# Folding crop-spraying drone, 16 litres

**Who needs it and why**
- Farm contractors who treat small, wet or steep fields where a tractor can't go.
- They need a battery quadcopter that sprays crops, travels in a van and is ready in minutes.

**Volume**
- 1,000 a year.

**Spraying**
- Carries 16 L (16 kg) of liquid.
- Delivers at least 2.4 L/min over a strip at least 4 m wide, with the nozzles 2 m above the crop.
- Takes the standard 110-015 flat fan tips that customers stock.
- Holds its height over the crop, detects obstacles ahead and behind, and sends video to the pilot.

**Power**
- Uses the customers' battery: 12 cells, 50.4 V full, 22 Ah, 5.6 kg. Its case is 245 x 200 x 74 mm with a slide groove along each side, lengthwise grooves and a catch notch underneath, a handle at one end and the contacts at the other.
- The rotors draw 5.6 kW in hover with a full tank.
- One battery empties one full tank with a fifth of its charge left.

**Size and mass**
- Folded, blades included: within 900 x 900 x 700 mm.
- Open, rotors turning: within 2.4 x 2.4 m, to take off from a farm track.
- At most 25 kg with battery and empty tank, so that two people can lift it.

**Loads**
- A 2 g pull-up and a 2 g landing, both with a full tank.

**Handling**
- One person unfolds it and changes the battery without tools.
- The tank comes off for repair without opening the electronics.

**Environment**
- Spray chemicals, dust and a daily rinse with a hose.

# The design

**What a full tank asks of four rotors**

I budget 15.2 kg for the aircraft and 5.6 kg for the battery. With 16 kg of liquid that makes 36.8 kg, or 90 N per rotor in hover. An 864 mm propeller sweeps 0.586 m², so the ideal power is 90 N x √(90 / (2 x 1.2 x 0.586)) = 720 W. At about 52% overall efficiency each motor draws 1.39 kW, and four draw 5.56 kW.

Power rises as the diameter falls: four 700 mm propellers would need 6.9 kW. Six of that size would sweep enough area, but bring six arms to unfold and lock. Four large rotors win.

At 2,400 rpm, 1,390 W x 80% / 251 rad/s gives 4.4 N m. The motor gives 4.5 N m continuously and 8.8 N m at peak, enough for about twice hover lift if the supply keeps up. I size the arms for 200 N each. The propeller sits directly on the motor's bell, without a reducer.

**Liquid and battery on the centreline**

The tank hangs under the body, and the battery slides from the front into a bay in the tank's top. A battery on the body would take the cover's place and bring 128 A close to the compass. Here the compass stands on a mast, over 200 mm above the pack but only about 100 mm above the motor leads. Its error at full current must be measured, and the mast lengthened if need be.

The tank could hang from the centre plates, but its bolts would pierce the sealed body. Instead it bolts to the four legs. These hang from two side rails, clamped to the arms 197.5 mm from the centre. The plastic shells carry none of the tank's weight.

**Folding 2.1 m into a van**

The rotors stand 1,265 mm apart along each side, and the nozzles hang under them. Arms that fold downward would hit the ground: they stand 493 mm up, and the motor pod ends about 530 mm beyond the hinge. These swing sideways through 135° about upright pins, so each outer arm lies along one side of a square.

A one-piece propeller laid along its folded arm would reach 650 mm from the centre. Two blades on separate pivots fold back along the arm instead, and the outline is about 800 x 812 mm.

**A hinge that carries lift**

Full lift bends the hinge with 200 N x 486.5 mm = 97 N m. A short butt joint with a latch would turn that into a large force on the latch. I let the tube swing into a cradle that is open at the side and runs 67 mm beyond the pin. Lift then presses the tube against roof and floor, with at least 97 / 0.067 = 1.4 kN.

A fluted sleeve slides over both and screws on by seven turns of 6 mm pitch. A cone inside it draws the tube into its bed. The 6 mm pin mainly guides the fold. When folded, a magnet on the next arm's hinge holds each motor pod.

**Arm tubes: light, but flexible**

The arms are 40 x 2 mm phenolic laminate tubes. Where the front tube leaves its socket, 200 N x 736 mm / 2,161 mm³ gives 68 MPa, against roughly 100 MPa for the laminate. Aluminium of the same size would add about 0.9 kg to an aircraft that is short of mass.

The price is stiffness. At 7 GPa, 90 N lifts the rotor by 90 x 736³ / (3 x 7,000 x 43,200) = 40 mm in hover. The flight controller has to cope with that, and it is the first thing to test. Strength is short too: 100 / 68 is a factor of 1.5, too little for a laminate that carries a rotor. The arms must become carbon-fibre tubes of the same size, with glass plies where they touch aluminium, which would otherwise corrode in the wet. They are up to 0.2 kg heavier but several times stiffer, so the flight controller is to be tested on them.

**Motor, hub and blades**

The shaft runs in two 6901 bearings. The lower one takes the lift, 200 N against a rating near 2.9 kN; the upper one is glued in once a wave washer has set its preload. The bell's cap is a fan that drives air through the windings and out through louvres in the pod.

A 100 g blade with its centre of mass about 195 mm out pulls 2.8 kN at 3,600 rpm. Its pivot pin therefore sits in a bar above and a bar below, in double shear. The blade's moulded neck also takes the lift's bending; its fatigue strength isn't shown, and must be calculated and then proved on a spin rig. The hub screws pass through a slot in the upper bar, so the propeller is built and balanced on the bench.

**Getting 2.7 L/min to the nozzles**

Four 015 tips pass 2.7 L/min at 3.9 bar, and hoses and valves lose about 0.4 bar. Two diaphragm pumps of 1.4 L/min at 4.5 bar cover this. Liquid runs from the sump through a filter, the pumps and a flow meter, then up the legs and along the arms in 6 mm hose.

**Legs that can't swing**

Round rails held by friction alone could turn and let the legs swing outward. A spring pin through each hip tee and moulded pegs in the rail blocks stop that. The tank ties the legs together just above the knee. In a 2 g landing at 38.5 kg each foot takes 189 N, and the 18 x 2 mm aluminium leg sees 189 N x 99 mm / 363 mm³ = 52 MPa there, and yields at about 240 MPa.

**Wires through a moving joint**

Two AWG10 leads and a signal pair run inside each arm without a plug at the hinge, where spray would reach it. They slide in the tube as the arm folds. Rubber bungs close both ends. Changing an arm therefore means drawing its leads out of the body.

The power board and the signal board each stand on a finned panel in the belly. The motor outlets have no fuses of their own; only the battery's fuse protects them. A chafed lead could burn before that blows, so each outlet needs a fuse that carries the 75 A peaks and protects AWG10.

Three radars watch the ground and the way ahead and behind, and a camera sits in the nose.

**Processes for 1,000 a year**

- The tank is rotomoulded HDPE: closed, hollow and with deep pockets. Its threaded inserts stray with shrinkage, so the sheets bolted to it have wide holes under thick washers.
- Shells, clips, tees and blades are injection moulded, and need draft and even walls. The pods are die-cast A380, with the louvres cast in.
- Cradles, plugs, sockets and sleeves start as extrusions near their final section, and are then turned, with milling on the hinge parts.
- Radar brackets and hub bars are laser-cut; gaskets are die-cut from sheet.
- Motor windings and magnets, pumps, radars, avionics, controllers, nozzles and fittings are bought.

**Assembly and service**

The sockets go between the centre plates, then the inner arms go in. The belly, with its boards fitted, is screwed on from above. The tank and leg frames come up from below as one unit. Outer arms with their wires, avionics, cover and propellers follow, and the battery goes in last.

For service, the tank comes off by its four bolts, two trunk plugs, two battery plugs and the hose fittings, with the body shut. Six cable ties that hold the trunks to the left leg frame have to be cut.

**Check against the brief**

- Folded size: met, about 800 x 812 x 610 mm against 900 x 900 x 700 mm.
- Open size: met, 1,265 + 864 = 2,129 mm of 2,400 mm.
- Mass: met on estimate. Pieces and wires add up to about 22.5 kg, which is 1.7 kg over my budget but under 25 kg. It must be weighed.
- Hover power: missed. At 38.5 kg it is 5.56 x (38.5 / 36.8)^1.5 = 5.95 kW. Torque also exceeds the continuous rating for about the first 20 seconds of spraying. The 1.7 kg has to come off, plus 0.3 kg for the stronger tubes; the hinges and arm sockets come first, but by their volume they weigh only about 2.5 kg in all. What can't be saved, larger propellers and motors must make up, with the RTK antennas moved clear of the blades.
- One battery per tank: met by calculation, to be flown. Spraying 16 L takes 5.9 minutes and at most 600 Wh of 977 Wh. A fifth left allows 782 Wh, so take-off, turns and the way back have 180 Wh.
- Customers' battery: the 200 mm case has 202 mm between the tray's sides. The brief doesn't size its grooves, notch and contacts, so these must be measured on a pack before the tray is released.
- 16 L: to be tested by filling the first tank.
- Flow: met, 2.7 L/min where 2.4 are needed, with 110-015 tips.
- Swath: to be tested. The fans stand at 45° to the flight path, so geometry gives 1.27 + 2 x 2 x tan 55° x cos 45° = 5.3 m, before downwash.
- Height, obstacles and video: sensors fitted, range to be tested.
- 2 g pull-up: missed. The controllers limit each motor to 75 A, or 3.33 kW at 44.4 V. That gives (3.33 / 1.39)^(2/3) = 1.8 times the hover lift at 36.8 kg, or 1.7 g at 38.5 kg. Even at 36.8 kg, 2 g takes 5,560 x 2^1.5 / 44.4 = 354 A, and the battery gives 330 A. Would 1.7 g do, or should propellers and motors grow?
- 2 g landing: missed. The weak spot is a landing on the skids' tips: 189 N x 168 mm / 296 mm³ = 107 MPa in their 18 x 1.5 mm laminate tubes, which is over the limit. The skids must become aluminium tubes of the same size, 0.1 kg heavier.
- Unfolding and battery change without tools: met. Nothing reports a loose sleeve, so the pilot must check all four. Each cradle needs a switch that blocks the motors' start until its sleeve is seated, but can't stop them in flight.
- Tank removal: nothing has to be undone inside the body; the tank's way out between the legs is to be tested.
- Spray, dust and rinsing: to be tested. The body is sealed, but the motors are open and drain through their louvres, and their fans draw in dust. Solvents can crack PC-ABS shells and swell EPDM seals, so both have to be soaked in the customers' sprays.

The model that follows doesn't have these changes yet. Arm tubes, skids, motor fuses, sleeve switches, the hover power, the proof of the blades' strength and the measuring of a customer's battery hold up its release, and so does the answer on the pull-up.

design.py (build123d, millimetres) builds the pieces and their assembly, and ends with product, the parts list, where each made piece names the folder of its shop programs. Its other words: bodies: what moves as one, the first standing still; joins: how the copies of a body hold; joints: a tree, each at 0 in the pose drawn; stops: copies that meet at the end of a range; order: each copy with the way it comes from, and how far; show: about six seconds of the product at work; carries: the load of its use; yearly: how many are made in a year; spec: the ratings, loads, sizes and flows of such a product; drives: what moves each axis; tools: tool points with their payload; balances: it walks, flies, swims or balances; harnesses: wires and cables with their ends, holds and runs, cut to length. Part 1 of 4:

FILE: design.py
"""Folding crop-spraying quadcopter, 16 litres, with its arms and blades folded. The nose points to -y."""
import functools
from math import atan, copysign, cos, pi, radians, sin, sqrt, tan

from build123d import *


UP, DOWN, EAST, WEST, AFT, FORE = (0, 0, 1), (0, 0, -1), (1, 0, 0), (-1, 0, 0), (0, 1, 0), (0, -1, 0)
BOTH = (-1, 1)
CUT = Mode.SUBTRACT
PITCH = {3: 0.5, 4: 0.7, 5: 0.8, 6: 1.0}
GATE_FLAT = 0.2  # where a gate is trimmed off a round face


def hole(at, along, d, depth, **more):
    return dict(at=tuple(at), along=tuple(along), d=d, depth=depth, **more)


def tapped(at, along, m, thread, depth):
    return hole(at, along, m - PITCH[m], depth, tap=m, tap_depth=thread)


def polar(r, angle):
    return r * cos(radians(angle)), r * sin(radians(angle))


def corners(x0, x1, y0, y1, r=0):
    return [(x, y, r) if r else (x, y) for x, y in ((x0, y0), (x1, y0), (x1, y1), (x0, y1))]


# Arms: X runs outward along the tube, Z is up, and the hinge pin lies on the +Y side
ARM_Z = 493
ARM_ANGLES = (225, 315, 45, 135)
CLOCKWISE = (True, False, True, False)
ROTOR_R = 1789 / 2
FRONT_ARM, REAR_ARM = 786, 768
TUBE_D, TUBE_WALL = 40, 2
TUBE_R = TUBE_D / 2
HINGE_R, PIN_Y, FOLD = 408, 28, 135
REACH = ROTOR_R - HINGE_R
INNER_CLIP_R, OUTER_CLIP_X, HOSE_DROP, HOSE_D, CLIP_W = 243, 250, 36, 6, 10
CLIP_LUG = (-7, 6)
CLIP_HOLES = [hole((CLIP_LUG[1], -27.5, 0), WEST, d, depth) for d, depth in ((2.4, 15), (3.1, 6.4))]

# Centre frame
SOCKET_HALF, SOCKET_W, SOCKET_SQUARE, SOCKET_L, SOCKET_STOP, SOCKET_NOSE_D, SOCKET_BORE = 23, 43, 48, 78, 28.5, 45, 36
TUBE_SEAT_D = TUBE_D + 0.1
SOCKET_SCREWS = [(x, s * 17) for x in (6, 40) for s in BOTH]
CROSS_X, COVER_X = 38.5, 14
SOCKET_R = [ROTOR_R - length - SOCKET_STOP for length in (FRONT_ARM, FRONT_ARM, REAR_ARM, REAR_ARM)]
PLATE_SCREWS = [tapped((x, y, s * SOCKET_HALF), (0, 0, -s), 4, 6.8, 9.2) for s in BOTH for x, y in SOCKET_SCREWS]
CROSS_SCREWS = [tapped((CROSS_X, 0, s * SOCKET_HALF), (0, 0, -s), 3, 5, 7) for s in BOTH]
COVER_SCREWS = [tapped((COVER_X, 0, SOCKET_HALF), DOWN, 4, 7, 10)]
SOCKET_HOLES = PLATE_SCREWS + CROSS_SCREWS + COVER_SCREWS
BUNG_L, BUNG_WALL, BUNG_SQUEEZE, ARM_LEAD_D = 12, 3, 0.3, 10.2
BUNG_COAX, BUNG_COAX_D = (-6, 9.5), 1.3
PLATE_T = 2.5
PLATE_PLAN = [(62, -116, 8), (103, -75, 8), (103, 69, 10), (119, 85, 3), (72, 132, 10), (56, 158, 8)]
PLATE_WINDOWS, PLATE_WINDOW_W = [(-96, -10), (42, 136)], 80
SHELL_BOSSES = [(84, -20), (-84, -32), (84, 32), (-84, 20)]
TIE_X, TIE_Y = 50, 14
PLATE_TIES = [(a * TIE_X + b * 6, TIE_Y) for a in BOTH for b in BOTH]
FLOOR_Z, DECK_Z = ARM_Z - SOCKET_HALF - PLATE_T, ARM_Z + SOCKET_HALF + PLATE_T

# Body: half plans, from the nose to the tail, as (x, y, corner radius)
SHELL_WALL, COVER_WALL, SHELL_DRAFT = 2.5, 2, 1.5
SHELL_COVE, COVER_COVE, SHELL_BLEND, COVER_BLEND = SHELL_WALL / 2, COVER_WALL / 2, 1, 0.7  # inside corners and creases are rounded against cracks
RIM_Z, CREASE_Z, BELLY_Z, PAN_Z = 510, 464, 440, 429
RIM_PLAN = [(69, -150, 30), (138, -81, 10), (138, 81, 10), (84, 135, 12), (70, 186, 16)]
BELLY_PLAN = [(58, -121, 10), (67, -112, 8), (67.5, 81, 8), (67, 135, 12), (66.9, 179, 6)]
PAN_W, PAN_Y = 124, (30, 174)
FOAM_T, FOAM_GAP, STRETCH = 3, 2, 1.025  # foam is squeezed by a third
SEAL_STOP_D = 4.8  # the panels are screwed down on these
COVER_EAVE_Z, COVER_SHOULDER_Z, COVER_TOP_Z = 514, 524, 546
SHOULDER_PLAN = [(101, -112, 20), (132, -81, 10), (132, 81, 10), (80, 133, 12), (68, 174, 16)]
CROWN_PLAN = [(66, -60, 20), (92, -34, 10), (92, 62, 10), (52, 102, 12), (44, 128, 14)]
COVER_WELL_D = 12.6
COLLAR_R, COLLAR_T, COLLAR_SQUEEZE = 149.5, 6, 0.6
COLLAR_HALF, COLLAR_DROP, COLLAR_LEAN = 27.5, 26, 4  # the mould shuts along the leaning sides of the arms' notches
COLLAR_SHAPE = [(COLLAR_HALF - (RIM_Z - ARM_Z + COLLAR_DROP) * tan(radians(COLLAR_LEAN)), -COLLAR_DROP, 25), (COLLAR_HALF, RIM_Z - ARM_Z), (19, 27, 6)]
PANEL_W, PANEL_L, PANEL_T, PANEL_RECESS, PANEL_PLAY = 116, 126, 3, 8.2, 0.8
FIN_COUNT, FIN_PITCH, FIN_T, FIN_H = 12, 10, 2.4, 4.5
PANELS = [(-49, BELLY_Z), (107, PAN_Z)]
PANEL_WINDOW = (92, 104)
PANEL_SCREWS = [hole((a * 50, b * 57.5, -PANEL_T), UP, 3.2, 5) for a in BOTH for b in BOTH]
BOARD_W, BOARD_L, BOARD_T, STANDOFF_H = 88, 100, 1.6, 6
BOARD_SCREWS = [tapped((a * 40, b * 46, 0), DOWN, 3, 4.2, 6) for a in BOTH for b in BOTH]
PORT_X, PORT_Y, PORT_Z, PORT_D, PORT_BORE, PORT_WALL, PORT_SPAN = 119, 48, 465, 14, 9, 2, (-9, 5)  # sockets of the leads to the tank
PORT_HOLE_D = PORT_D + 0.3
LEAD_X, LEAD_Y, LEAD_D, GLAND_D, GLAND_L = 20, 36, 8.9, 16, 25
LEAD_HOLES = [hole((s * LEAD_X, LEAD_Y, 0), DOWN, GLAND_D + 0.2, 14) for s in BOTH]
LEAD_SPOT_D, LEAD_PAD_D = 28, 7.5
GAP_PAD, GAP_PADS_AT = (40, 36, 7), [(-5, -17), (0, 4)]  # they lead the boards' heat to the fins
# The boards' sockets: family, place, turn and the net of each pin
CAN_BUS = ["GND", "CANH", "CANL"]
HUB_SOCKETS = {
    "J2": ("PHD", 0, 17, 0, ["+5V", "GND", "CANH", "CANL", "M1", "M2", "M4", "M3", "VSENSE", "LAMP", "UPLINK", "DOWNLINK", "FLOW1", "FLOW2", "LEVEL", "GND", "PUMP1", "PUMP2"]),
    "J3": ("PHD", 31, 23, 0, ["VPUMP1", "GND", "PUMP1", "VPUMP2", "GND", "PUMP2", "VRADAR1", *CAN_BUS, "VRADAR2", *CAN_BUS]),
    "J4": ("PHD", 27, 32, 0, ["VRADAR3", *CAN_BUS, "VSENSOR", "GND", "FLOW1", "FLOW2", "VSENSOR", "GND", "LEVEL", "GND"]),
    "J5": ("PH", 16, 19, 90, ["VRADIO", "GND", "UPLINK", "DOWNLINK", "VIDEO"]),
    "J6": ("PH", -16, 19, 270, ["+5V", "GND", "CANH", "CANL"]),
    "J7": ("PH", 0, -41, 0, ["VNOSE", "GND", "VIDEO"]),
    "J8": ("PH", -24, -41, 0, ["VNOSE", "LAMP_RETURN"]), "J9": ("PH", 24, -41, 0, ["VNOSE", "LAMP_RETURN"]),
    "J10": ("XH", -14, 6.5, 0, ["M1", "GND"]), "J11": ("XH", 14, 6.5, 0, ["M2", "GND"]), "J12": ("XH", 12, 32, 0, ["M3", "GND"]), "J13": ("XH", -26, 32, 0, ["M4", "GND"]),
}
MOTOR_SOCKETS = [(x, -37) for x in (-11, 11, 29, -29)]
PACK_VOLTS, FLIGHT_VOLTS, HOVER_WATTS, HUB_WATTS, MOTOR_KV, HOVER_TORQUE = 50.4, 44.4, 1390, 120, 110, 4.4
HOVER_AMPS, HUB_AMPS, PHASE_AMPS = (round(amps, 1) for amps in (HOVER_WATTS / FLIGHT_VOLTS, HUB_WATTS / FLIGHT_VOLTS, HOVER_TORQUE * MOTOR_KV * pi / 30))
WAIST, WAIST_BLEND = [(BELLY_Z - 1, 69, 86), (PORT_Z, 103, 66)], 0.8
WAIST_COVE = 2  # inside, where the waist's end walls meet the hull
CAMERA_W, CAMERA_H, CAMERA_DEPTH, CAMERA_WALL, LAMP_X, CAMERA_BOSS_X = 118, 30, 22, 2, 44.5, 23
CAMERA_APRON_T, CAMERA_COVE = 2.2, CAMERA_WALL / 2
NOSE = Pos(0, RIM_PLAN[0][1] + (RIM_Z - ARM_Z) * tan(radians(SHELL_DRAFT)), ARM_Z) * Rot(90 + SHELL_DRAFT, 0, 0)
NOSE_IN = -Plane(NOSE).z_dir
NOSE_HOLES = [hole((NOSE * Pos(x, 0)).position, NOSE_IN, d, 8) for x, d in ((-CAMERA_BOSS_X, 3.2), (CAMERA_BOSS_X, 3.2), (-LAMP_X, 9), (0, 12), (LAMP_X, 9))]
MAST_Y, MAST_TOP, VENT_Y = 60, 610, 110

# Hinge: X from the pin
CRADLE_BACK, CRADLE_BLOCK, CRADLE_MOUTH, CRADLE_STOP = -58, (-24, 9), 67, -15
CRADLE_HALF, CRADLE_NOSE_D, CRADLE_BORE, CRADLE_GAP, LUG_R, GAP_FLOOR = 26, 44, 32, 40.2, 8, 21.5
THREAD_D, THREAD_ROOT, THREAD_LEAD, THREAD_GROOVE, THREAD_SPAN = 49, 46, 6, 3.4, (19, 50)
CONE_L, CONE_DROP = 5, 1.5  # the sleeve rides up this taper of the mouth, and so draws the tube into its bed
SLIT_W, SLIT_END = 2, -28
LUG_TRIM = [(-25, 22.5), (-14, 22.5, 6.5), (-4, PIN_Y + LUG_R, LUG_R), (LUG_R, PIN_Y + LUG_R, LUG_R - 0.5), (LUG_R, 19, 6.5), (10, 15)]
ANTENNA_X, PIN_D, PIN_GRIP = -8, 6, 50
FORK_LEAD, CABLE_CHAMFER = 0.8, 1
CLOCK_D, CLOCK_L, CLOCK_INNER_X, CLOCK_OUTER_X = 3, 5, -31, 30  # spring pins set the hinge and the rotor upright before the glue cures
OUTER_CLOCK = [hole((CLOCK_OUTER_X, -TUBE_R, 0), AFT, CLOCK_D, 8)]


def inner_clock(x):
    """The pin's hole through clamp, cradle and tube, in a piece that has the hinge at x."""
    return [hole((x + CLOCK_INNER_X, 0, CRADLE_HALF), DOWN, CLOCK_D, 11)]


BRACKET_SCREWS = [tapped((ANTENNA_X, s * 10, -CRADLE_HALF), UP, 3, 7.2, 9.5) for s in BOTH]
CRADLE_HOLES = BRACKET_SCREWS + [tapped((ANTENNA_X, 0, s * CRADLE_HALF), (0, 0, -s), 6, 13, 17) for s in BOTH] + inner_clock(0)
PLUG_HEAD, PLUG_L, PLUG_BORE, KNUCKLE_R, KNUCKLE_H = 10, 50, 30, 6, 36.8
PLUG_SPIGOT_D = TUBE_D - 2 * TUBE_WALL - 0.1
KNUCKLE_GROOVE, KNUCKLE_GROOVES_Z = (3, 0.6), [(k - 1.5) * 7 for k in range(4)]
PLUG_HOLES = [hole((0, PIN_Y, KNUCKLE_H / 2), DOWN, 7.8, 43, ream=8)] + OUTER_CLOCK
CLAMP_X, CLAMP_L, CLAMP_D, CLAMP_EAR = CRADLE_BACK + 1, 32, 48.5, 7
CLAMP_SCREWS = [hole((x, -CLAMP_EAR, -28), AFT, 4.3, 7.7) for x in (8, 24)]
CLAMP_HOLES = [tapped((x, CLAMP_EAR, -28), FORE, 4, 7.8, 17) for x in (8, 24)] + CLAMP_SCREWS + inner_clock(-CLAMP_X)
BRACKET_L, BRACKET_T = 32, 4
BRACKET_SHAPE = [(15, -26), (-28, -26, 2), (-28, 21, 2), (-33, 21, 2), (-33, -23, 1.5), (-49, -23, 0.6), (-49, -25.5, 1), (-36, -30, 3), (15, -30, 1)]
MAGNET_D, MAGNET_H, MAGNET_STUD, STRIKER_D, STRIKER_T = 13, 4.5, 6, 12, 1.3  # the catch of the folded arm
MAGNET_SEATS = [tapped((-8.2, BRACKET_SHAPE[3][0], 0), AFT, 4, 7.2, 9)]
BRACKET_HOLES = [hole((0, y, -CRADLE_HALF - BRACKET_T), UP, d, 7) for y, d in ((-10, 3.4), (0, 6.4), (10, 3.4))] + MAGNET_SEATS
SLEEVE_D, SLEEVE_L, SLEEVE_FLUTES, SLEEVE_PARKED, SLEEVE_TURNS = 58, 68, 16, 96, 14
SLEEVE_OUTSIDE = [(26.5, 0), (29.2, 6), (29.2, 46), (23.5, SLEEVE_L)]
SLEEVE_THREAD, SLEEVE_RELIEF_END, SLEEVE_FLOOR, SLEEVE_BORE, SLEEVE_CLEAR, SLEEVE_NECK = (8, 30), 41, 57, 46.2, 49.4, 40.4
SLEEVE_SEAT = CRADLE_MOUTH - SLEEVE_PARKED + SLEEVE_TURNS * THREAD_LEAD
SLEEVE_CONE = [(SLEEVE_BORE / 2, SLEEVE_SEAT - CONE_L * (1 + (SLEEVE_BORE - THREAD_ROOT) / 2 / CONE_DROP)), (THREAD_ROOT / 2 - CONE_DROP * (1 + (SLEEVE_FLOOR - SLEEVE_SEAT) / CONE_L), SLEEVE_FLOOR)]
WIPER_Z, WIPER_W, WIPER_D = 61, 2.7, 43.3

# Motor pod and motor: the origin is where the rotor axis meets the arm's
POD_R, POD_WALL, POD_TOP, POD_BOTTOM, POD_PAD, POD_RIBS = 45, 2.2, 15, -19, -22, 40
SADDLE_END, SADDLE_R, EAR_H, CAP_GAP = -88, 23, 9, 0.6
POD_EARS = [(x, s * 25.5) for x in (-79, -64) for s in BOTH]
POD_POSTS = [polar(35, a) for a in (55, 125, 235, 305)]
TUBE_END, TUBE_LOCK_X = -46, -71.5
POD_CLAMP_SCREWS = [tapped((x, y, 0), DOWN, 4, 10.5, 13) for x, y in POD_EARS]
DROP_SCREWS = [tapped((0, s * 14.5, POD_PAD), UP, 3, 6.5, 8.5) for s in BOTH]
STRIKER_SEATS = [hole((*polar(POD_R, 180 - FOLD), 0), (*polar(-1, 180 - FOLD), 0), 3.1, 5)]
POD_LEAD_Z, POD_LEAD_D, CAP_END = -6, 14, -40
POD_HOLES = POD_CLAMP_SCREWS + DROP_SCREWS + STRIKER_SEATS + [hole((-POD_R - 1, 0, POD_LEAD_Z), EAST, POD_LEAD_D, 10), hole((POD_R, 0, -1), WEST, 8, 6)]
# The motor's cooling air and any water leave through louvres in the floor: from x, to x, at y
LOUVRE_W = 2.6
POD_LOUVRES = [(-11, 11, s * y) for s in BOTH for y in (24.5, 29.5, 34.5)] + [(-sqrt(37 ** 2 - y ** 2), -23, y) for y in range(-15, 16, 5)]
CAP_HOLES = [hole((x, y, EAR_H), DOWN, 4.3, 11) for x, y in POD_EARS] + [tapped((TUBE_LOCK_X, 0, SADDLE_R + 1), DOWN, 4, 6, 8.5)]
LENS_W, LENS_H, LENS_T = 48, 20, 2
MOTOR_D, STATOR_D, STATOR_H, STATOR_Z, STATOR_BORE, SLOTS, MAGNETS = 88, 80, 20, 25, 32, 36, 42
CARRIER_Z, CARRIER_D, CARRIER_TOP, BEARING_Z = 9, 83, 50, (11, 44)
SHAFT_D, BEARING_D, BEARING_W, BEARING_SHOULDER_D = 12, 24, 6, 20.6  # 6901 bearings
# The lower bearing takes the lift and is pressed in. The upper one slides, and a wave washer sets its preload before the retaining compound of both cures
BEARING_PRESS, BEARING_SLIP, PRELOAD_H = 0.014, 0.02, 1.2  # the lower seat is N6
CARRIER_OUTSIDE = [(CARRIER_D / 2, CARRIER_Z), (CARRIER_D / 2, 14.5), (17.5, 14.5), (17.5, STATOR_Z), (15.98, STATOR_Z), (15.98, CARRIER_TOP - 0.6), (15.4, CARRIER_TOP)]
PHASE_X = -29
CARRIER_SCREWS = [tapped((x, y, CARRIER_Z), UP, 4, 7.2, 9.5) for x, y in POD_POSTS]
CARRIER_HOLES = CARRIER_SCREWS + [hole((*polar(-PHASE_X, a), CARRIER_Z), UP, 16, 11) for a in (0, 90, 180, 270)]
RING_Z, BELL_TOP, HUB_Z = (15.6, 57), 59, 65
BELL_UPPER = [(MOTOR_D / 2, RING_Z[1] + 0.5), (MOTOR_D / 2 - 1.5, BELL_TOP), (17, BELL_TOP), (17, HUB_Z - 0.5), (16.5, HUB_Z)]
# The bell cap is a centrifugal fan: it takes air in beside the hub and drives it down between the coils
FAN_VANES, FAN_VANE_T, FAN_R, FAN_Z, FAN_CORNER, FAN_INLET_R, FAN_INLET_D = 8, 2.5, (18, 40.4), (51, 56), 5.5, 24, 11
FAN_INLETS = [polar(FAN_INLET_R, (k + 0.5) * 360 / FAN_VANES) for k in range(FAN_VANES)]
BELL_LOWER = [(7.8, CARRIER_TOP), (7.8, FAN_Z[0]), (41.9, FAN_Z[0]), (42.38, FAN_Z[0] + 0.5), (42.38, RING_Z[1]), (MOTOR_D / 2, RING_Z[1])]
BELL_SCREWS = [tapped((*polar(12.5, a), HUB_Z), DOWN, 3, 7, 8.8) for a in (20, 160, 200, 340)]
SPACER_D, SPACER_BORE, SPACER_L = 15, 12.2, BEARING_Z[1] - BEARING_Z[0] - BEARING_W
SHAFT_END, SHAFT_HEAD_D, SHAFT_HEAD_H, SHAFT_PRESS = 11.2, 16, 2.5, 0.04
SHAFT_TAP = tapped((0, 0, SHAFT_END), UP, 5, 10.5, 14)

# Propeller: 864 x 292
PROP_PITCH, PIVOT_R, ROOT_D, ROOT_H, BAR_T, BAR_W, BAR_L = 292, 32, 28, 11.3, 6, 22, 84
CAMBER, PIVOT_D, PIVOT_SPIGOT_D, PIVOT_PRESS, PIVOT_PLAY, PIVOT_HEAD, PIVOT_SPRING_H, BAR_SLOT = 0.068, 10, 8, 0.04, 0.05, (13, 2), 1, (42, 15)
BLADE_Z = HUB_Z + BAR_T + 1 + ROOT_H / 2
UPPER_BAR_Z = BLADE_Z + ROOT_H / 2 + 1 + PIVOT_SPRING_H
PIVOT_TAP = tapped((0, 0, UPPER_BAR_Z + BAR_T - 0.5), DOWN, 5, 10, 13.5)
BLADE_SPLAY, BLADE_SWING = 1.5, 211
# The neck's underside, which the lift stretches, runs out level with the root's; ribs on its top carry the root's depth outward
NECK_Z, NECK_RIBS_Y, NECK_RIB_W, NECK_RIB_H = -2.5, (-7, -2, 3, 8), 2.8, (8, 7.6, 5.6, 1.5)
# chord, thickness, sweep, rise and share of the full pitch angle, at even steps from the root to the bend of the tip
BLADE_SPAN = (4, 388)
BLADE_STEPS = [(26, 5.6, 0, NECK_Z, 0), (30, 5.9, 0, NECK_Z, 0.12), (42, 6.2, -1.8, -3, 0.45), (61, 6.3, -4.7, -4.5, 0.82), (72.5, 6.4, -6, -5.4, 1), (72, 6.3, -6, -5.4, 1), (69, 6, -5.7, -4.8, 1), (66, 5.7, -5.3, -4.2, 1),
               (63, 5.4, -4.9, -3.7, 1), (60, 5.1, -4.5, -3.2, 1), (57, 4.8, -4, -2.8, 1), (54, 4.5, -3.6, -2.5, 1), (51, 4.2, -3.1, -2.2, 1), (48, 3.9, -2.7, -2, 1), (45, 3.6, -2.2, -1.8, 1), (41.5, 3.3, -1.8, -1.6, 1),
               (38, 3, -1.3, -1.4, 1), (34.5, 2.7, -0.9, -1.2, 1), (31, 2.5, -0.4, -1.1, 1), (27, 2.4, 0, -1, 1)]
BLADE_ROWS = [(BLADE_SPAN[0] + k * (BLADE_SPAN[1] - BLADE_SPAN[0]) / (len(BLADE_STEPS) - 1), *step) for k, step in enumerate(BLADE_STEPS)]
TIP_ROWS = [BLADE_ROWS[-1], (394, 21, 2.5, -3, -3.5, 1), (400, 8, 2.4, -9, -11, 1)]
LOWER_BAR_HOLES = [hole((s * PIVOT_R, 0, BAR_T), DOWN, PIVOT_D - 0.2, 11, ream=PIVOT_D) for s in BOTH] + [hole((*h["at"][:2], BAR_T), DOWN, 3.3, 8) for h in BELL_SCREWS] + [hole((0, 0, BAR_T), DOWN, 15.8, 13, ream=16.05)]
UPPER_BAR_HOLES = [hole((s * PIVOT_R, 0, BAR_T), DOWN, PIVOT_SPIGOT_D - 0.2, 10, ream=PIVOT_SPIGOT_D) for s in BOTH]

# Spray lance: the tube only carries the nozzle; the hose enters it by a slot and runs down inside
DROP_D, DROP_WALL, DROP_TOP, DROP_BOTTOM, DROP_SOCKET_END, DROP_FLANGE = 14, 2, -27, -200, -69, 3.5
INLET_Z, INLET_SLOPE, INLET_BEND, UNION_SPAN, HOSE_GRIP = -95, 42, 22, (22, 66), 14
INLET_WAY = (-cos(radians(INLET_SLOPE)), 0, sin(radians(INLET_SLOPE)))
DROP_SLOT_Z, DROP_SLOT = INLET_Z + 4, (20, 6.6)
VALVE_Z, NOZZLE_CAP_Z, NOZZLE_TIP_Z = -217, -236, -264
NOZZLE_COLLAR_Z, NOZZLE_EAR = -187, 4  # the collar's slit and screw
NOZZLE_HOLES = [hole((-11.5, -NOZZLE_EAR, NOZZLE_COLLAR_Z - 3.5), AFT, d, depth) for d, depth in ((2.4, 10), (3.1, 5))]

# Landing gear
GEAR_D, GEAR_WALL, LEG_WALL = 18, 1.5, 2
RAIL_X, RAIL_L, LEG_Y, SKID_Z, SKID_L = 166, 240, 58, 14, 490
THIGH_LEAN, SHIN_LEAN, KNEE_Z, KNEE_R, LEG_SHORT = 6, 31, 174, 72, 12
KNEE_X = RAIL_X + (ARM_Z - KNEE_Z) * tan(radians(THIGH_LEAN))
SKID_X = KNEE_X + (KNEE_Z - SKID_Z) * tan(radians(SHIN_LEAN))
KNEE_CUT = KNEE_R * tan(radians(SHIN_LEAN - THIGH_LEAN) / 2)
THIGH_L = (ARM_Z - KNEE_Z) / cos(radians(THIGH_LEAN)) - KNEE_CUT - LEG_SHORT
SHIN_L = (KNEE_Z - SKID_Z) / cos(radians(SHIN_LEAN)) - KNEE_CUT - LEG_SHORT
CUSHION_D, CUSHION_L, CUSHION_END = 28, 125, 5
TEE_R, TEE_L, TEE_BRANCH, TEE_EAR, SPLIT = 12.5, 38, 46, 7, 0.3
TEE_SCREWS = [(13.6, 14), (13.6, 39)]
TEE_BORE, PEG_D, PEG_Y = GEAR_D - 0.08, 5, 26  # the halves pinch their tubes, and a peg of each stands in the leg
# The rails are keyed, so that the legs can't swing sideways: by a spring pin through each hip tee, and a peg of each block half
HIP_PIN_D, HIP_PIN_L, RAIL_PEG_IN, RAIL_END_PLAY = 2.5, 24, 15, 0.5
RAIL_HOLES = ([hole((0, s * (RAIL_L / 2 - RAIL_PEG_IN), GEAR_D / 2), DOWN, PEG_D + 0.1, GEAR_D + 3) for s in BOTH]
              + [hole(Vector(-GEAR_D / 2, s * LEG_Y).rotate(Axis.Y, THIGH_LEAN), Vector(EAST).rotate(Axis.Y, THIGH_LEAN), HIP_PIN_D, GEAR_D + 2) for s in BOTH])
BLOCK_R, BLOCK_L, BLOCK_H, BLOCK_SADDLE_R, BLOCK_SEAT = 197.5, 35, 12, 24, 5
BLOCK_PLAN = [(17.5, 31, 2), (-17.5, 31, 2), (-17.5, -38.5, 2), (-1, -55, 2), (17.5, -36.5, 2)]
BLOCK_POCKETS = [corners(-6.5, 6.5, 22, 28.5, 1.5),
                 [(6.5, -22, 1.5), (-6.5, -22, 1.5), (-6.5, -30.5, 2), (-15, -30.5, 1.5), (-15, -39.5, 1.5), (11, -39.5, 1.5), (15, -35.5, 1.5), (15, -30.5, 1.5), (6.5, -30.5, 2)]]
BLOCK_SCREWS = [(a * 11.5, b * 25.5) for a in BOTH for b in BOTH]
HANGER_DOWN, HANGER_H, HANGER_FLAT, HANGER_ARM, HANGER_BOSS = 289, 20, 13, -9, 9
SIDE_BAR_L, SIDE_BAR_T = 138, 2
HANGER_SCREW_Y, HANGER_SCREW_Z, HANGER_PAD, HANGER_DRAFT = 14, (-4, 5), 8, 0.6
HANGER_RIB_Y, HANGER_SLIT, SIDE_BAR_TIE = 4.4, (-6.8, 1.8), 31

# Tank: half of the corner points, each TANK_ROUND inside the skin
TANK_WALL, TANK_ROUND, TANK_EDGE = 3, 10, 4.5
TANK_BELT_Z, TANK_BROW_Z, TANK_BROW_Y, TANK_LEAN, TANK_BOTTOM, TANK_TOP = 206, 281, -180, 8, 130, 320
TANK_BELT = [(128, -156), (162, -80), (162, 95), (116, 224), (52, 284)]
TANK_BROW = [(90, TANK_BROW_Y), (107, -172)]
TANK_POINTS = ([(x, y, TANK_BELT_Z) for x, y in TANK_BELT] + [(x, y, TANK_BROW_Z) for x, y in TANK_BROW]
               + [(x, y, TANK_TOP - TANK_ROUND) for x, y in ((118, -108), (118, 122), (92, 202), (50, 252))]
               + [(x, y, TANK_BOTTOM + TANK_ROUND) for x, y in ((92, -146), (92, 110), (50, 192))]
               + [(160, -78, 224), (160, 93, 224), (100, TANK_BROW_Y + (TANK_BROW_Z - 172) * tan(radians(TANK_LEAN)), 172)])
BAY_HALF, BAY_FLOOR, BAY_END = 107, 288, 157
LATCH_CHANNEL = (-42, 42, -250, -20, 274, 360)
LUG_X, LUG_Z = 154, (196, 226)
LUG_SLEEVE_D, LUG_HOLE_D = 8, 8.6  # the bolt is drawn down on the sleeve and not on the hollow lug
FILLER_AT, FILLER_D, FILLER_TOP, FILLER_CAP_D = (-42, 208), 60, 344, 84
SUMP_Y, SUMP_D, SUMP_FLAT, SUMP_BOTTOM = -26, 46, 116, 99
TANK_FUNNEL = [(x, SUMP_Y + y, z + TANK_ROUND) for x, ys, z in ((30, (-28, 30), SUMP_FLAT), (84, (-44, 54), TANK_BOTTOM + 2)) for y in ys]
# The necks are turned, and spin-welded to the tank
NECK_PITCH, NECK_FLANGE, NECK_RELIEF, NECK_STEP, NECK_WALL, CAP_DEPTH, CAP_RELIEF = 2, 2.5, 4, 6, 8, 15, 4
GASKET_T, GASKET_GAP, GASKET_OVER, CAP_WALL, GROOVE_SHORT = 2, 1.6, 0.8, 3.2, 0.3  # each gasket snaps into a groove behind its cap's thread
OUTLET_D, OUTLET_BOSS, OUTLET_PORT, SUMP_HOSE_D = 10, 5.5, (17, 7), 8  # the pumps draw through the sump's cap
OUTLET_TAP = [hole((0, 0, OUTLET_BOSS), DOWN, OUTLET_D - 1, 13, tap=OUTLET_D, pitch=1, tap_depth=8)]
FILTER_Y, LEVEL_Y = -97, 67
FILTER_EARS, LEVEL_EARS = [(s * 25, 0) for s in BOTH], [(0, s * 21) for s in BOTH]
FRONT = Pos(0, TANK_BROW_Y - TANK_ROUND / cos(radians(TANK_LEAN)) + (TANK_BROW_Z - 208) * tan(radians(TANK_LEAN)), 208) * Rot(90 + TANK_LEAN, 0, 0)
FRONT_NUT_AT = [(s * 76, y) for s in BOTH for y in (33, -20)]
CHIN_NUT_AT = [(s * 50, y) for s in BOTH for y in (-104, -130)]
TAIL_NUT_AT = [(s * 45, y) for s in BOTH for y in (98, 170)]
TRAY_NUT_X = 66
TRAY_NUT_AT = [(s * TRAY_NUT_X, y) for s in BOTH for y in (-140, 100)]
# Knurled inserts are set hot into blind pockets, so that the wall stays whole; the rotational mould holds no inserts
INSERT_D, INSERT_L, INSERT_POCKET = 6, 9.5, 11
TANK_NUTS = ([hole((FRONT * Pos(x, y)).position, -Plane(FRONT).z_dir, INSERT_D, INSERT_POCKET) for x, y in FRONT_NUT_AT]
             + [hole((x, y, TANK_BOTTOM), UP, INSERT_D, INSERT_POCKET) for x, y in CHIN_NUT_AT + TAIL_NUT_AT] + [hole((x, y, BAY_FLOOR), DOWN, INSERT_D, INSERT_POCKET) for x, y in TRAY_NUT_AT]
             + [hole((x, middle + y, TANK_BOTTOM), UP, INSERT_D, INSERT_POCKET) for middle, ears in ((FILTER_Y, FILTER_EARS), (LEVEL_Y, LEVEL_EARS)) for x, y in ears])
TANK_HOLES = [hole((*FILLER_AT, TANK_TOP), DOWN, FILLER_D - 2 * NECK_STEP, 20), hole((0, SUMP_Y, SUMP_FLAT), UP, SUMP_D - 2 * NECK_STEP, 15)]
NUT_FLANGE = 1
# The tank's shrinkage moves its inserts by up to 3 across the tray and 2.1 across the others, so the sheets have wide holes under thick washers
TRAY_HOLE_D, BRACKET_HOLE_D, SHEET_WASHER_D, SHEET_WASHER_T = 7.5, 6.5, 12, 1.6
FLANGE_HOLE_D = 4.8  # filter and level switch are ordered with ISO 273 coarse holes, as their inserts stray by 1.2

# Pumps, radars and battery
PUMP_X, PUMP_PLATE_T, PUMP_AXIS_Z, PUMP_PORT_X, PUMP_PORT = 102, 3, 36, 10, (-48, 22)
PUMP_FEET = [(s * 24, y) for s in BOTH for y in (-8, -33)]
PUMP_SCREWS = [tapped((s * PUMP_X + x, y, PUMP_PLATE_T), DOWN, 3, 4.2, 6) for s in BOTH for x, y in PUMP_FEET]
VISOR_SCREWS = [tapped((s * 22, 30, PUMP_PLATE_T), DOWN, 3, 4.2, 6) for s in BOTH]
SHEET_T, BEND_R = 3, 3
VISOR_W, VISOR_TOP, VISOR_KNEE, VISOR_BEND, VISOR_L, VISOR_RADAR = 92, 35, 19, 19, 80, 40
RADAR_BRACKET_W = 124
# y of the plate's free end, y of the corner, bend, length of the flange, the radar's middle down the flange
CHIN, TAIL = (-96, -193, 126, 52, 19), (90, 230, 118, 76, 44)
FRONT_RADAR, FRONT_RADAR_EARS = (89, 60, 24), [(a * 36, b * 34.5) for a in BOTH for b in BOTH]
SLANT_RADAR, SLANT_RADAR_EARS = (102, 66, 20), [(s * 56, y) for s in BOTH for y in (-2, -26)]
EAR_T, RADAR_LEAD = 3, -14
RADAR_SOCKET, PUMP_SOCKET, METER_SOCKET, LEVEL_SOCKET = ((0, RADAR_LEAD, 0), DOWN), ((0, -44, 11), FORE), ((-20, 18, 10), AFT), ((27, 0, -16.5), EAST)
METER_Y, METER_EARS = 134, [(s * 37, -8) for s in BOTH]
TRAY_T, TRAY_HALF, TRAY_Y, TRAY_SIDE_Y, TRAY_SIDE_H, TRAY_LIP, TRAY_BACK_W, TRAY_BACK_H = 1.5, 102.5, (-184, 127.5), 108, 18, 10, 160, 46
TRAY_Z = BAY_FLOOR + NUT_FLANGE
TRAY_CHAMFER = 0.3  # breaks the floor's edges ahead of the battery and round the latch, on both faces
LIP_TAPER, GUIDE_Y, GUIDE_L, GUIDE_FLARE, GUIDE_Z = (6, 20), -115, 18, 12, (4, 14)  # they lead the battery in
BACK_SHOULDER = [(45, TRAY_BACK_H), (55, 19, 4), (TRAY_BACK_W / 2, 19), (TRAY_BACK_W / 2, TRAY_BACK_H)]
BATTERY_PAD, BATTERY_PAD_AT = (20, 10, 4), (66, 11)  # squeezed by a quarter, they hold the battery against its latch with 18 N
MOUNT_X, MOUNT_D, MOUNT_LIP, CONTACT_DEPTH, CONTACT_LEAD = 35, 8, 1.5, 15, 1.5  # the socket floats 1 mm on rubber, so that the rails take the jolts
BATTERY_W, BATTERY_Y, BATTERY_H, CONTACT_Z = 200, (-122, 123), 74, 27
SCREW_WAY, SCREW_WAY_H = 9, 5  # the battery's grooves clear the tray's screws and washers, wherever they stand in their holes
LATCH_W, LATCH_T, LATCH_R, LATCH_RISE, LATCH_RAMP, LATCH_LAND, LATCH_NOTCH, LATCH_RELIEF = 30, 0.6, 3.2, 8, 14, 10, 3, 7
LATCH_ROOT, LATCH_TIP, LATCH_WAY = TRAY_Y[0] + 1, BATTERY_Y[0] + LATCH_NOTCH, LATCH_W / 2 + 2
LATCH_RIVETS = [(s * 8, LATCH_ROOT + 7) for s in BOTH]


# Features

def toward(at, along):
    return Plane(origin=at, z_dir=along).location


def outline(points, plane=Plane.XY):
    """A closed polygon; a third number rounds that corner."""
    spots, bends = [Vector(p[:2]) for p in points], []
    for before, here, after, point in zip(spots[-1:] + spots[:-1], spots, spots[1:] + spots[:1], points):
        come, go = (here - before).normalized(), (after - here).normalized()
        half, r = radians(come.get_angle(go)) / 2, sum(point[2:])
        bends.append([here - come * r * tan(half), here + (go - come).normalized() * r * (1 / cos(half) - 1), here + go * r * tan(half)] if r else [here])
    edges = [Edge.make_three_point_arc(*bend) for bend in bends if len(bend) > 1] + [Edge.make_line(a[-1], b[0]) for a, b in zip(bends, bends[1:] + bends[:1])]
    face = Face(Wire(edges))
    return plane * (face if face.normal_at().Z > 0 else -face)


def whole(half):
    return half + [(-x, *rest) for x, *rest in reversed(half)]


def inset(points, by):
    """The same anticlockwise polygon with every side moved in."""
    moved = []
    for before, corner, after in zip(points[-1:] + points[:-1], points, points[1:] + points[:1]):
        here = Vector(corner[:2])
        come, go = (here - Vector(before[:2])).normalized(), (Vector(after[:2]) - here).normalized()
        spot = here + Vector(UP).cross(come + go) * by / (1 + come.dot(go))
        moved.append((spot.X, spot.Y, *[r - by if come.cross(go).Z > 0 else r + by for r in corner[2:]]))
    return moved


def level(z):
    return Plane.XY.offset(z)


def prism(points, z0, z1, draft=0, mode=Mode.ADD, plane=Plane.XY):
    return extrude(outline(points, plane.offset(z0)), abs(z1 - z0), dir=plane.z_dir * (1 if z1 > z0 else -1), taper=draft, mode=mode)


def slab(x0, x1, y0, y1, z0, z1, r=0, draft=0, mode=Mode.ADD):
    return prism(corners(min(x0, x1), max(x0, x1), min(y0, y1), max(y0, y1), r), z0, z1, draft, mode)


def turned(profile, at=(0, 0, 0), along=UP, mode=Mode.ADD):
    """A profile of (radius, height), revolved about the line through at."""
    axis = Plane(origin=at, z_dir=along)
    return revolve(outline(profile, Plane(origin=at, x_dir=axis.x_dir, z_dir=-axis.y_dir)), Axis(at, along), mode=mode)


def rod(d, z0, z1, at=(0, 0, 0), along=UP, bore=0, draft=0, mode=Mode.ADD):
    """A cylinder or tube that is d across at z0, and narrows by the draft toward z1."""
    return turned([(bore / 2, z0), (d / 2, z0), (d / 2 - abs(z1 - z0) * tan(radians(draft)), z1), (bore / 2, z1)], at, along, mode)


def pilot(d, z0, z1, at):
    """A cored hole for a tapping screw of that size, which enters at z0."""
    return rod(0.84 * d, z0, z1, at, draft=0.6, mode=CUT)


def hexagon(flats, z0, z1, mode=Mode.ADD):
    return prism([polar(flats / sqrt(3), a) for a in range(0, 360, 60)], z0, z1, mode=mode)


def drill(holes):
    cutters = []
    for h in holes:
        r, full = h["d"] / 2, h["depth"] - 0.3 * h["d"]
        wide, deep = h.get("tap", h.get("ream", 0)) / 2, h.get("tap_depth", full - 0.5)
        mouth = [(wide, -0.5), (wide, deep), (r, deep)] if wide else [(r, -0.5)]
        cutters.append(turned([(0, -0.5), *mouth, (r, full), (0, h["depth"])], h["at"], h["along"], Mode.PRIVATE))
    if cutters:
        add(cutters, mode=CUT)


def stack(levels, mode=Mode.ADD):
    return loft([outline(plan, level(z)) for z, plan in levels], ruled=True, mode=mode)


def rounded_slab(x0, x1, y0, y1, z0, z1, r, draft, edge, mode=Mode.ADD):
    """A slab whose edges at z1 have the radius edge."""
    with BuildPart() as block:
        slab(x0, x1, y0, y1, z0, z1, r, draft)
        fillet(level_edges(block, z1), edge)
    add(block.part, mode=mode)


def level_edges(body, z):
    return body.edges().filter_by(lambda edge: all(abs((edge @ u).Z - z) < 0.001 for u in (0, 0.5, 1)))


def between(a, b, share):
    """The level that lies that share of the way from level a to level b."""
    return a[0] + (b[0] - a[0]) * share, [tuple(u + (v - u) * share for u, v in zip(p, q)) for p, q in zip(a[1], b[1])]


def blended_stack(levels, rise):
    """A stack whose creases are rounded from rise below to rise above them; a first or last step without height rounds its floor or top."""
    start = levels[0]
    for below, crease, above in zip(levels, levels[1:], levels[2:]):
        low, high = (between(crease, other, rise / max(rise, abs(other[0] - crease[0]))) for other in (below, above))
        if low[0] > start[0]:
            stack([start, low])
        loft([outline(plan, level(z)) for z, plan in (low, between(crease, between(low, high, 0.5), 0.5), high)])
        start = high
    if levels[-1][0] > start[0]:
        stack([start, levels[-1]])


def round_off(body, crease, r, run_out=5):
    """Rounds a crease that runs outboard between two twisted faces; the round meets each at run_out degrees, and fades at its ends."""
    sections = []
    for edge in crease.edges():
        walls = body.faces().filter_by(lambda face: edge in face.edges())
        for u in (0, 0.08, 0.35, 0.65, 0.92, 1):
            a, b = (face.normal_at(edge @ u) for face in walls)
            half = a.get_angle(b) / 2 - run_out
            flank = r * tan(radians(half)) + 0.2
            end = any((edge @ u - crease @ v).length < 0.01 for v in (0, 1))
            if end or 0 < u < 1:
                plane = Plane(edge @ u + (a + b) * (r / 6 if end else 0), x_dir=a + b, z_dir=(edge % u) * (edge % u).Z)
                sections.append(outline([(r / 4, 0), polar(flank, 90 + half), (0, 0, r), polar(flank, -90 - half)], plane))
    loft(sorted(sections, key=lambda section: abs(section.center().X)), ruled=True, mode=CUT)


def square_thread(plane, d0, d1, start, turns):
    """Cuts the groove of the sleeve lock's right-hand thread."""
    path = Edge.make_helix(THREAD_LEAD, THREAD_LEAD, (d0 + d1) / 4)
    section = outline(corners(d0 / 2, d1 / 2, -THREAD_GROOVE / 2, THREAD_GROOVE / 2), Plane.XZ)
    turn = Solid.sweep(section.face(), path, is_frenet=True)
    for k in range(turns):
        add(plane.offset(start + k * THREAD_LEAD).location * turn, mode=CUT)


def folded(points, t, r):
    """The section of a bent sheet whose one face follows the points, with the metal on their left."""
    ways = [(Vector(b) - Vector(a)).normalized() for a, b in zip(points, points[1:])]
    near, far = [], []
    for point, come, go in zip(points, ways[:1] + ways, ways + ways[-1:]):
        other = Vector(point) + Vector(UP).cross(come + go) * t / (1 + come.dot(go))
        turn = come.cross(go).Z
        radii = ((), ()) if abs(turn) < 1e-6 else ((r + t,), (r,)) if turn > 0 else ((r,), (r + t,))
        near.append((*point, *radii[0]))
        far.append((other.X, other.Y, *radii[1]))
    return near + far[::-1]


def boulder(points, r):
    """The convex body round the points, r outside them, with every edge rounded."""
    with BuildPart() as body:
        ConvexPolyhedron(points, align=None)
        offset(amount=r, kind=Kind.ARC)
    return body.part


# Places

ARMS = [Pos(0, 0, ARM_Z) * Rot(0, 0, angle) for angle in ARM_ANGLES]
SOCKETS = [arm * Pos(r, 0) for arm, r in zip(ARMS, SOCKET_R)]
HINGES = [arm * Pos(HINGE_R, 0) for arm in ARMS]
OUTERS = [hinge * Pos(0, PIN_Y) * Rot(0, 0, FOLD) * Pos(0, -PIN_Y) for hinge in HINGES]
MOTORS = [outer * Pos(REACH, 0) for outer in OUTERS]
HUBS = [motor * Rot(0, 0, 90) for motor in MOTORS]
PIVOTS = [[motor * Pos(0, s * PIVOT_R, BLADE_Z) * Rot(0, 0, 180 + (-BLADE_SPLAY if cw else BLADE_SPLAY)) for s in BOTH] for motor, cw in zip(MOTORS, CLOCKWISE)]
ALONG_X = Plane.YZ.location
CLIPS = [arm * Pos(INNER_CLIP_R, 0) * ALONG_X for arm in ARMS] + [outer * Pos(OUTER_CLIP_X, 0) * ALONG_X for outer in OUTERS]
INLET = toward((0, 0, INLET_Z), INLET_WAY)
PANEL_TOPS = [Pos(0, y, z + PANEL_RECESS - FOAM_GAP) for y, z in PANELS]
SIDES = [Rot(0, 0, 0), Rot(0, 0, 180)]
HIPS = [side * Pos(-RAIL_X, s * LEG_Y, ARM_Z) * Rot(0, THIGH_LEAN, 0) for side in SIDES for s in BOTH]
ANKLES = [side * Pos(-SKID_X, s * LEG_Y, SKID_Z) * Rot(0, SHIN_LEAN, 0) for side in SIDES for s in BOTH]
TEES = [tee * Plane(origin=(0, 0, 0), x_dir=(0, s, 0), z_dir=(s, 0, 0)).location for hip, ankle in zip(HIPS, ANKLES) for tee in (hip * Rot(180, 0, 0), ankle) for s in BOTH]
HANGERS = [hip * Pos(0, 0, -HANGER_DOWN) for hip in HIPS]
SIDE_BARS = [hanger * Pos(-HANGER_FLAT - SIDE_BAR_T, LEG_Y) * ALONG_X for hanger in HANGERS[::2]]
LUGS = [side * Pos(-LUG_X, s * LEG_Y, LUG_Z[0]) for side in SIDES for s in BOTH]
LUG_SEAT = Plane(HANGERS[0].inverse() * LUGS[0])
HANGER_SCREWS = {hand: [hole((-HANGER_FLAT, hand * HANGER_SCREW_Y, z), EAST, 3.2, HANGER_FLAT + HANGER_PAD + 2) for z in HANGER_SCREW_Z] for hand in BOTH}
HANGER_EARS = [hanger * Pos(0, hand * HANGER_SCREW_Y) for hanger, hand in zip(HANGERS, (1, -1, 1, -1))]
HANGER_NUTS = [Plane((HANGER_PAD - (z - HANGER_ARM) * tan(radians(HANGER_DRAFT)), 0, z), UP, EAST).location for z in HANGER_SCREW_Z]
FOOT = Plane(HIPS[0].inverse() * ANKLES[0])
LEG_HOLES = [hole(end.from_local_coords((-GEAR_D / 2, 0, z)), end.x_dir, PEG_D + 0.3, GEAR_D + 3) for end, z in ((Plane.XY, -PEG_Y), (FOOT, PEG_Y))]
PUMP_PLATE = FRONT * Pos(0, 0, NUT_FLANGE)
PUMPS = [FRONT * Pos(s * PUMP_X, 0) for s in BOTH]
VISOR = PUMP_PLATE * Pos(0, 0, PUMP_PLATE_T)
VISOR_FACE = Pos(0, VISOR_KNEE, SHEET_T) * Rot(-VISOR_BEND, 0, 0) * Pos(0, -VISOR_RADAR)
UNDER_TANK = Pos(0, 0, TANK_BOTTOM - NUT_FLANGE)
CHIN_FACE = Pos(0, CHIN[1]) * Rot(CHIN[2], 0, 0) * Pos(0, -CHIN[4])
TAIL_FACE = Pos(0, TAIL[1]) * Rot(0, 0, 180) * Rot(TAIL[2], 0, 0) * Pos(0, -TAIL[4])
METER_FACE = Pos(0, METER_Y, -SHEET_T) * Rot(0, 180, 0)
TRAY = Pos(0, 0, TRAY_Z)
SUMP_CAP = Pos(0, SUMP_Y, SUMP_BOTTOM - GASKET_GAP) * Rot(0, 180, 0)
OUTLET = SUMP_CAP * Pos(OUTLET_TAP[0]["at"])


def ear_taps(face, ears):
    return [tapped((face * Pos(x, y)).position, -Plane(face).z_dir, 3, 4.2, 6) for x, y in ears]


VISOR_HOLES = ear_taps(VISOR_FACE, FRONT_RADAR_EARS)
CHIN_HOLES = ear_taps(CHIN_FACE, SLANT_RADAR_EARS)
TAIL_HOLES = ear_taps(TAIL_FACE, SLANT_RADAR_EARS) + ear_taps(METER_FACE, METER_EARS)
TRAY_HOLES = [hole((s * MOUNT_X, TRAY_Y[1], CONTACT_Z), FORE, 3.3, 4.5) for s in BOTH]
PLATE_HOLES = ([(*tuple((socket * Pos(x, y)).position)[:2], 3.2 if x == CROSS_X else 4.3) for socket in SOCKETS for x, y in SOCKET_SCREWS + [(CROSS_X, 0), (COVER_X, 0)]]
               + [(x, y, 4.3) for x, y in PLATE_TIES] + [(x, y, 3.2) for x, y in SHELL_BOSSES] + [(-x, y, 8) for x, y in SHELL_BOSSES])
COVER_WELLS = [tuple((socket * Pos(COVER_X, 0)).position)[:2] for socket in SOCKETS]


# Body

def arm_notches(mode=CUT):
    for arm in ARMS:
        prism(whole(COLLAR_SHAPE), COLLAR_R - 6, COLLAR_R + 12, mode=mode, plane=Plane(arm * ALONG_X))

def shell_form(depth):
    """All that lies deeper than depth under the lower shell's skin."""
    rim, lean = whole(RIM_PLAN), tan(radians(SHELL_DRAFT))
    levels = [(BELLY_Z + depth, inset(whole(BELLY_PLAN), 0.6 * depth)), (CREASE_Z + 0.75 * depth, inset(rim, depth + (RIM_Z - CREASE_Z - 0.75 * depth) * lean)),
              (RIM_Z + depth, inset(rim, depth * (1 - lean)))]
    pan, room = (-PAN_W / 2 + depth, PAN_W / 2 - depth, PAN_Y[0] + depth, PAN_Y[1] - depth, BELLY_Z + 5), depth == SHELL_WALL
    with BuildPart() as form:
        if room:
            blended_stack([(levels[0][0], inset(levels[0][1], SHELL_BLEND)), *levels], SHELL_BLEND)
        else:
            stack(levels)
        slab(*pan, PAN_Z + depth, 6 - depth, SHELL_DRAFT)
        fillet(form.edges(Select.NEW), SHELL_COVE)
        foot, (top, plan) = ((z + 0.8 * depth, corners(x - 0.6 * depth, 170, -y - 0.8 * depth, y + 0.8 * depth, 5 + depth)) for z, x, y in WAIST)
        with BuildPart(mode=Mode.PRIVATE) as waist:
            blended_stack([foot, (top, plan), (top, inset(plan, SHELL_COVE))], WAIST_BLEND)
        add([side * waist.part for side in SIDES], mode=CUT)
        if room:
            ends = form.edges(Select.NEW).filter_by(lambda edge: edge.length > 8 and WAIST[0][1] + 15 < abs(edge.center().X) and abs(edge.center().Y) > WAIST[1][2])
            for crease in Wire.combine(ends):
                round_off(form, crease, WAIST_COVE)
        for (y, z), spread in zip(PANELS, (depth, 3 * depth)):
            half, end = PANEL_W / 2 + PANEL_PLAY + spread, PANEL_L / 2 + PANEL_PLAY
            rounded_slab(-half, half, y - end - depth, y + end + spread, z - 1, z + PANEL_RECESS + depth, 1.6 + depth, SHELL_DRAFT, SHELL_COVE + depth, CUT)
            if room:
                fillet(level_edges(form, PAN_Z + depth) if z == PAN_Z else form.edges(Select.NEW), SHELL_COVE)
        if room:
            # Coves round the rear panel's ledge, and along the shelves that carry the sockets
            ledge, shelf = PAN_Z + PANEL_RECESS + depth, PORT_Z + PORT_WALL
            with BuildPart(mode=CUT):
                slab(-PAN_W / 2, PAN_W / 2, PANELS[1][0] - PANEL_L / 2 + SHELL_COVE, PAN_Y[1], ledge - 1, ledge + SHELL_COVE)
                rounded_slab(*pan, ledge, 6 - depth, SHELL_DRAFT, SHELL_COVE, CUT)
            wall, run = RIM_PLAN[1][0] - depth - (RIM_Z - shelf) * lean, WAIST[1][2]
            cove = [(wall - 2, shelf - 1), (wall + 1, shelf - 1), (wall + 1, shelf + 2), (wall + 2 * lean, shelf + 2), (wall, shelf, SHELL_COVE), (wall - 2, shelf)]
            for side in SIDES:
                prism(cove, -run, run, mode=CUT, plane=Plane(side * Plane.XZ.location))
    return form.part


def make_lower_shell(holes=NOSE_HOLES):
    with BuildPart() as shell:
        add(shell_form(0))
        with BuildPart(mode=CUT):
            add(shell_form(SHELL_WALL))
            for x, y in SHELL_BOSSES:
                rod(7, BELLY_Z, FLOOR_Z, (x, y, 0), draft=1, mode=CUT)
        for x, y in SHELL_BOSSES:
            pilot(2.9, FLOOR_Z, FLOOR_Z - 10, (x, y, 0))
        for y, z in PANELS:
            ledge = z + PANEL_RECESS
            slab(-PANEL_WINDOW[0] / 2, PANEL_WINDOW[0] / 2, y - PANEL_WINDOW[1] / 2, y + PANEL_WINDOW[1] / 2, ledge - 1, ledge + SHELL_WALL + 1, 3, mode=CUT)
            for h in PANEL_SCREWS:
                spot = (h["at"][0], y + h["at"][1], ledge)
                rod(6.4, 1, 11, spot, draft=1)
                fillet(shell.edges(Select.NEW), SHELL_COVE / 2)
                rod(SEAL_STOP_D, 0, -FOAM_GAP, spot, draft=1)
                pilot(2.9, -FOAM_GAP, 9, spot)
        for a in BOTH:
            for b in BOTH:
                rod(PORT_HOLE_D, PORT_Z - 1, PORT_Z + 3, (a * PORT_X, b * PORT_Y, 0), mode=CUT)
        arm_notches()
        drill(holes)
    return shell.part


def cover_form(depth):
    rim = whole(RIM_PLAN)
    levels = [(RIM_Z + FOAM_GAP - depth, inset(rim, depth)), (COVER_EAVE_Z - 0.6 * depth, inset(rim, depth + 0.07)),
              (COVER_SHOULDER_Z - 0.85 * depth, inset(whole(SHOULDER_PLAN), 0.7 * depth)), (COVER_TOP_Z - depth, inset(whole(CROWN_PLAN), 0.25 * depth))]
    floor, room = DECK_Z + COVER_WALL - depth, depth == COVER_WALL
    with BuildPart() as form:
        if room:
            blended_stack(levels, COVER_BLEND)
        else:
            stack(levels)
        for x, y in COVER_WELLS:
            rod(COVER_WELL_D + 2 * depth, COVER_TOP_Z, floor, (x, y, 0), draft=1.5, mode=CUT)
            if room:
                fillet(form.edges(Select.NEW).filter_by(lambda edge: (Vector(x, y, (edge @ 0.5).Z) - edge @ 0.5).length < COVER_WELL_D / 2 + depth), COVER_COVE / 2)
        fillet(level_edges(form, floor), COVER_COVE + depth / 2)
    return form.part


def make_top_cover():
    with BuildPart() as cover:
        add(cover_form(0))
        add(cover_form(COVER_WALL), mode=CUT)
        for x, y in COVER_WELLS:
            rod(4.4, DECK_Z - 1, DECK_Z + 3, (x, y, 0), mode=CUT)
        for y in (MAST_Y, VENT_Y):
            rod(12.3, COVER_TOP_Z - 3, COVER_TOP_Z + 1, (0, y, 0), mode=CUT)
        arm_notches()
    return cover.part


def rim_seal(way):
    """The stretch of the seal under the cover that lies that way, between two arms."""
    with BuildPart() as seal:
        prism(whole(RIM_PLAN), 0, FOAM_T)
        prism(inset(whole(RIM_PLAN), 3.5), 0, FOAM_T, mode=CUT)
        for angle in ARM_ANGLES:
            prism(corners(100, 200, -COLLAR_SHAPE[1][0], COLLAR_SHAPE[1][0]), 0, FOAM_T, mode=CUT, plane=Plane(Rot(0, 0, angle)))
    return seal.solids().sort_by(Axis((0, 0, 0), way))[-1]


def make_nose_seal():
    return rim_seal(FORE)


def make_side_seal():
    return rim_seal(WEST)


def make_tail_seal():
    return rim_seal(AFT)


def make_arm_collar():
    with BuildPart() as collar:
        prism(inset(whole(COLLAR_SHAPE), -COLLAR_SQUEEZE), 0, COLLAR_T)
        rod(SOCKET_NOSE_D / STRETCH, 0, COLLAR_T, mode=CUT)
    return collar.part


def make_panel_gasket():
    with BuildPart() as gasket:
        with BuildSketch():
            RectangleRounded(PANEL_W, PANEL_L, 1)
            RectangleRounded(*PANEL_WINDOW, 3, mode=CUT)
            with Locations([h["at"][:2] for h in PANEL_SCREWS]):
                Circle(SEAL_STOP_D / 2 + 0.05, mode=CUT)
        extrude(amount=FOAM_T)
    return gasket.part


def panel_section():
    points = [(PANEL_W / 2, -PANEL_T, 0.5), (PANEL_W / 2, 0, 0.5), (-PANEL_W / 2, 0, 0.5), (-PANEL_W / 2, -PANEL_T, 0.5)]
    for k in range(FIN_COUNT):
        x = (k - (FIN_COUNT - 1) / 2) * FIN_PITCH
        points += [(x - FIN_T / 2, -PANEL_T, 0.5), (x - FIN_T / 2, -PANEL_T - FIN_H, 0.8), (x + FIN_T / 2, -PANEL_T - FIN_H, 0.8), (x + FIN_T / 2, -PANEL_T, 0.5)]
    return outline(points)


@functools.cache
def make_front_panel():
    with BuildPart() as panel:
        extrude(Plane.XZ * panel_section(), PANEL_L / 2, both=True)
        drill(PANEL_SCREWS + BOARD_SCREWS)
    return panel.part


def make_rear_panel():
    with BuildPart() as panel:
        add(make_front_panel())
        drill(LEAD_HOLES)
        for h in LEAD_HOLES:
            rod(LEAD_SPOT_D, -PANEL_T, -PANEL_T - FIN_H, h["at"], mode=CUT)
    return panel.part


def camera_form(depth):
    with BuildPart() as form:
        with BuildSketch():
            SlotOverall(CAMERA_W - 2 * depth, CAMERA_H - 2 * depth)
        extrude(amount=CAMERA_DEPTH - depth, taper=3)
        fillet(level_edges(form, CAMERA_DEPTH - depth), CAMERA_COVE if depth else 2)
        chin = stack([(0, corners(-30 + depth, 30 - depth, -24 + depth, 0, CAMERA_COVE)), (CAMERA_DEPTH - 2 - depth, corners(-24 + depth, 24 - depth, -16.5 + depth, 0, 1.5 * CAMERA_COVE))], Mode.PRIVATE)
        add(chin.fillet(CAMERA_COVE, level_edges(chin, CAMERA_DEPTH - 2 - depth)) if depth else chin)
    return form.part


def make_camera_housing():
    with BuildPart() as housing:
        add(camera_form(0))
        with BuildPart() as apron:
            add(camera_form(0))
            slab(-CAMERA_W, CAMERA_W, -40, CAMERA_H, 0, CAMERA_APRON_T)
            slab(-CAMERA_W / 2, CAMERA_W / 2, -36, -33.6, 0, 7, draft=2)
            fillet(level_edges(apron, CAMERA_APRON_T).filter_by_position(Axis.Y, -34, CAMERA_H / 2).filter_by_position(Axis.X, -CAMERA_W / 2, CAMERA_W / 2), CAMERA_COVE)
            slab(-41, 41, -36, -12, 0, 7, draft=2, mode=Mode.INTERSECT)
        for k in range(6):
            x = (k - 2.5) * 15.4
            stack([(2, corners(x - 1, x + 1, -35, -12)), (9, corners(x - 0.8, x + 0.8, -31, -12))])
        add(camera_form(CAMERA_WALL), mode=CUT)
        for s in BOTH:
            rod(6.8, CAMERA_DEPTH - 1, 0, (s * CAMERA_BOSS_X, 0, 0), draft=1)
            fillet(housing.edges(Select.NEW), CAMERA_COVE / 2)
            pilot(2.9, 0, 19, (s * CAMERA_BOSS_X, 0, 0))
        for x, d in ((-LAMP_X, 16), (0, 13), (LAMP_X, 16)):
            rod(d + 4, CAMERA_DEPTH - 1, CAMERA_DEPTH + 0.8, (x, 0, 0))
            rod(d, CAMERA_DEPTH - 3, CAMERA_DEPTH + 1, (x, 0, 0), mode=CUT)
    return housing.part
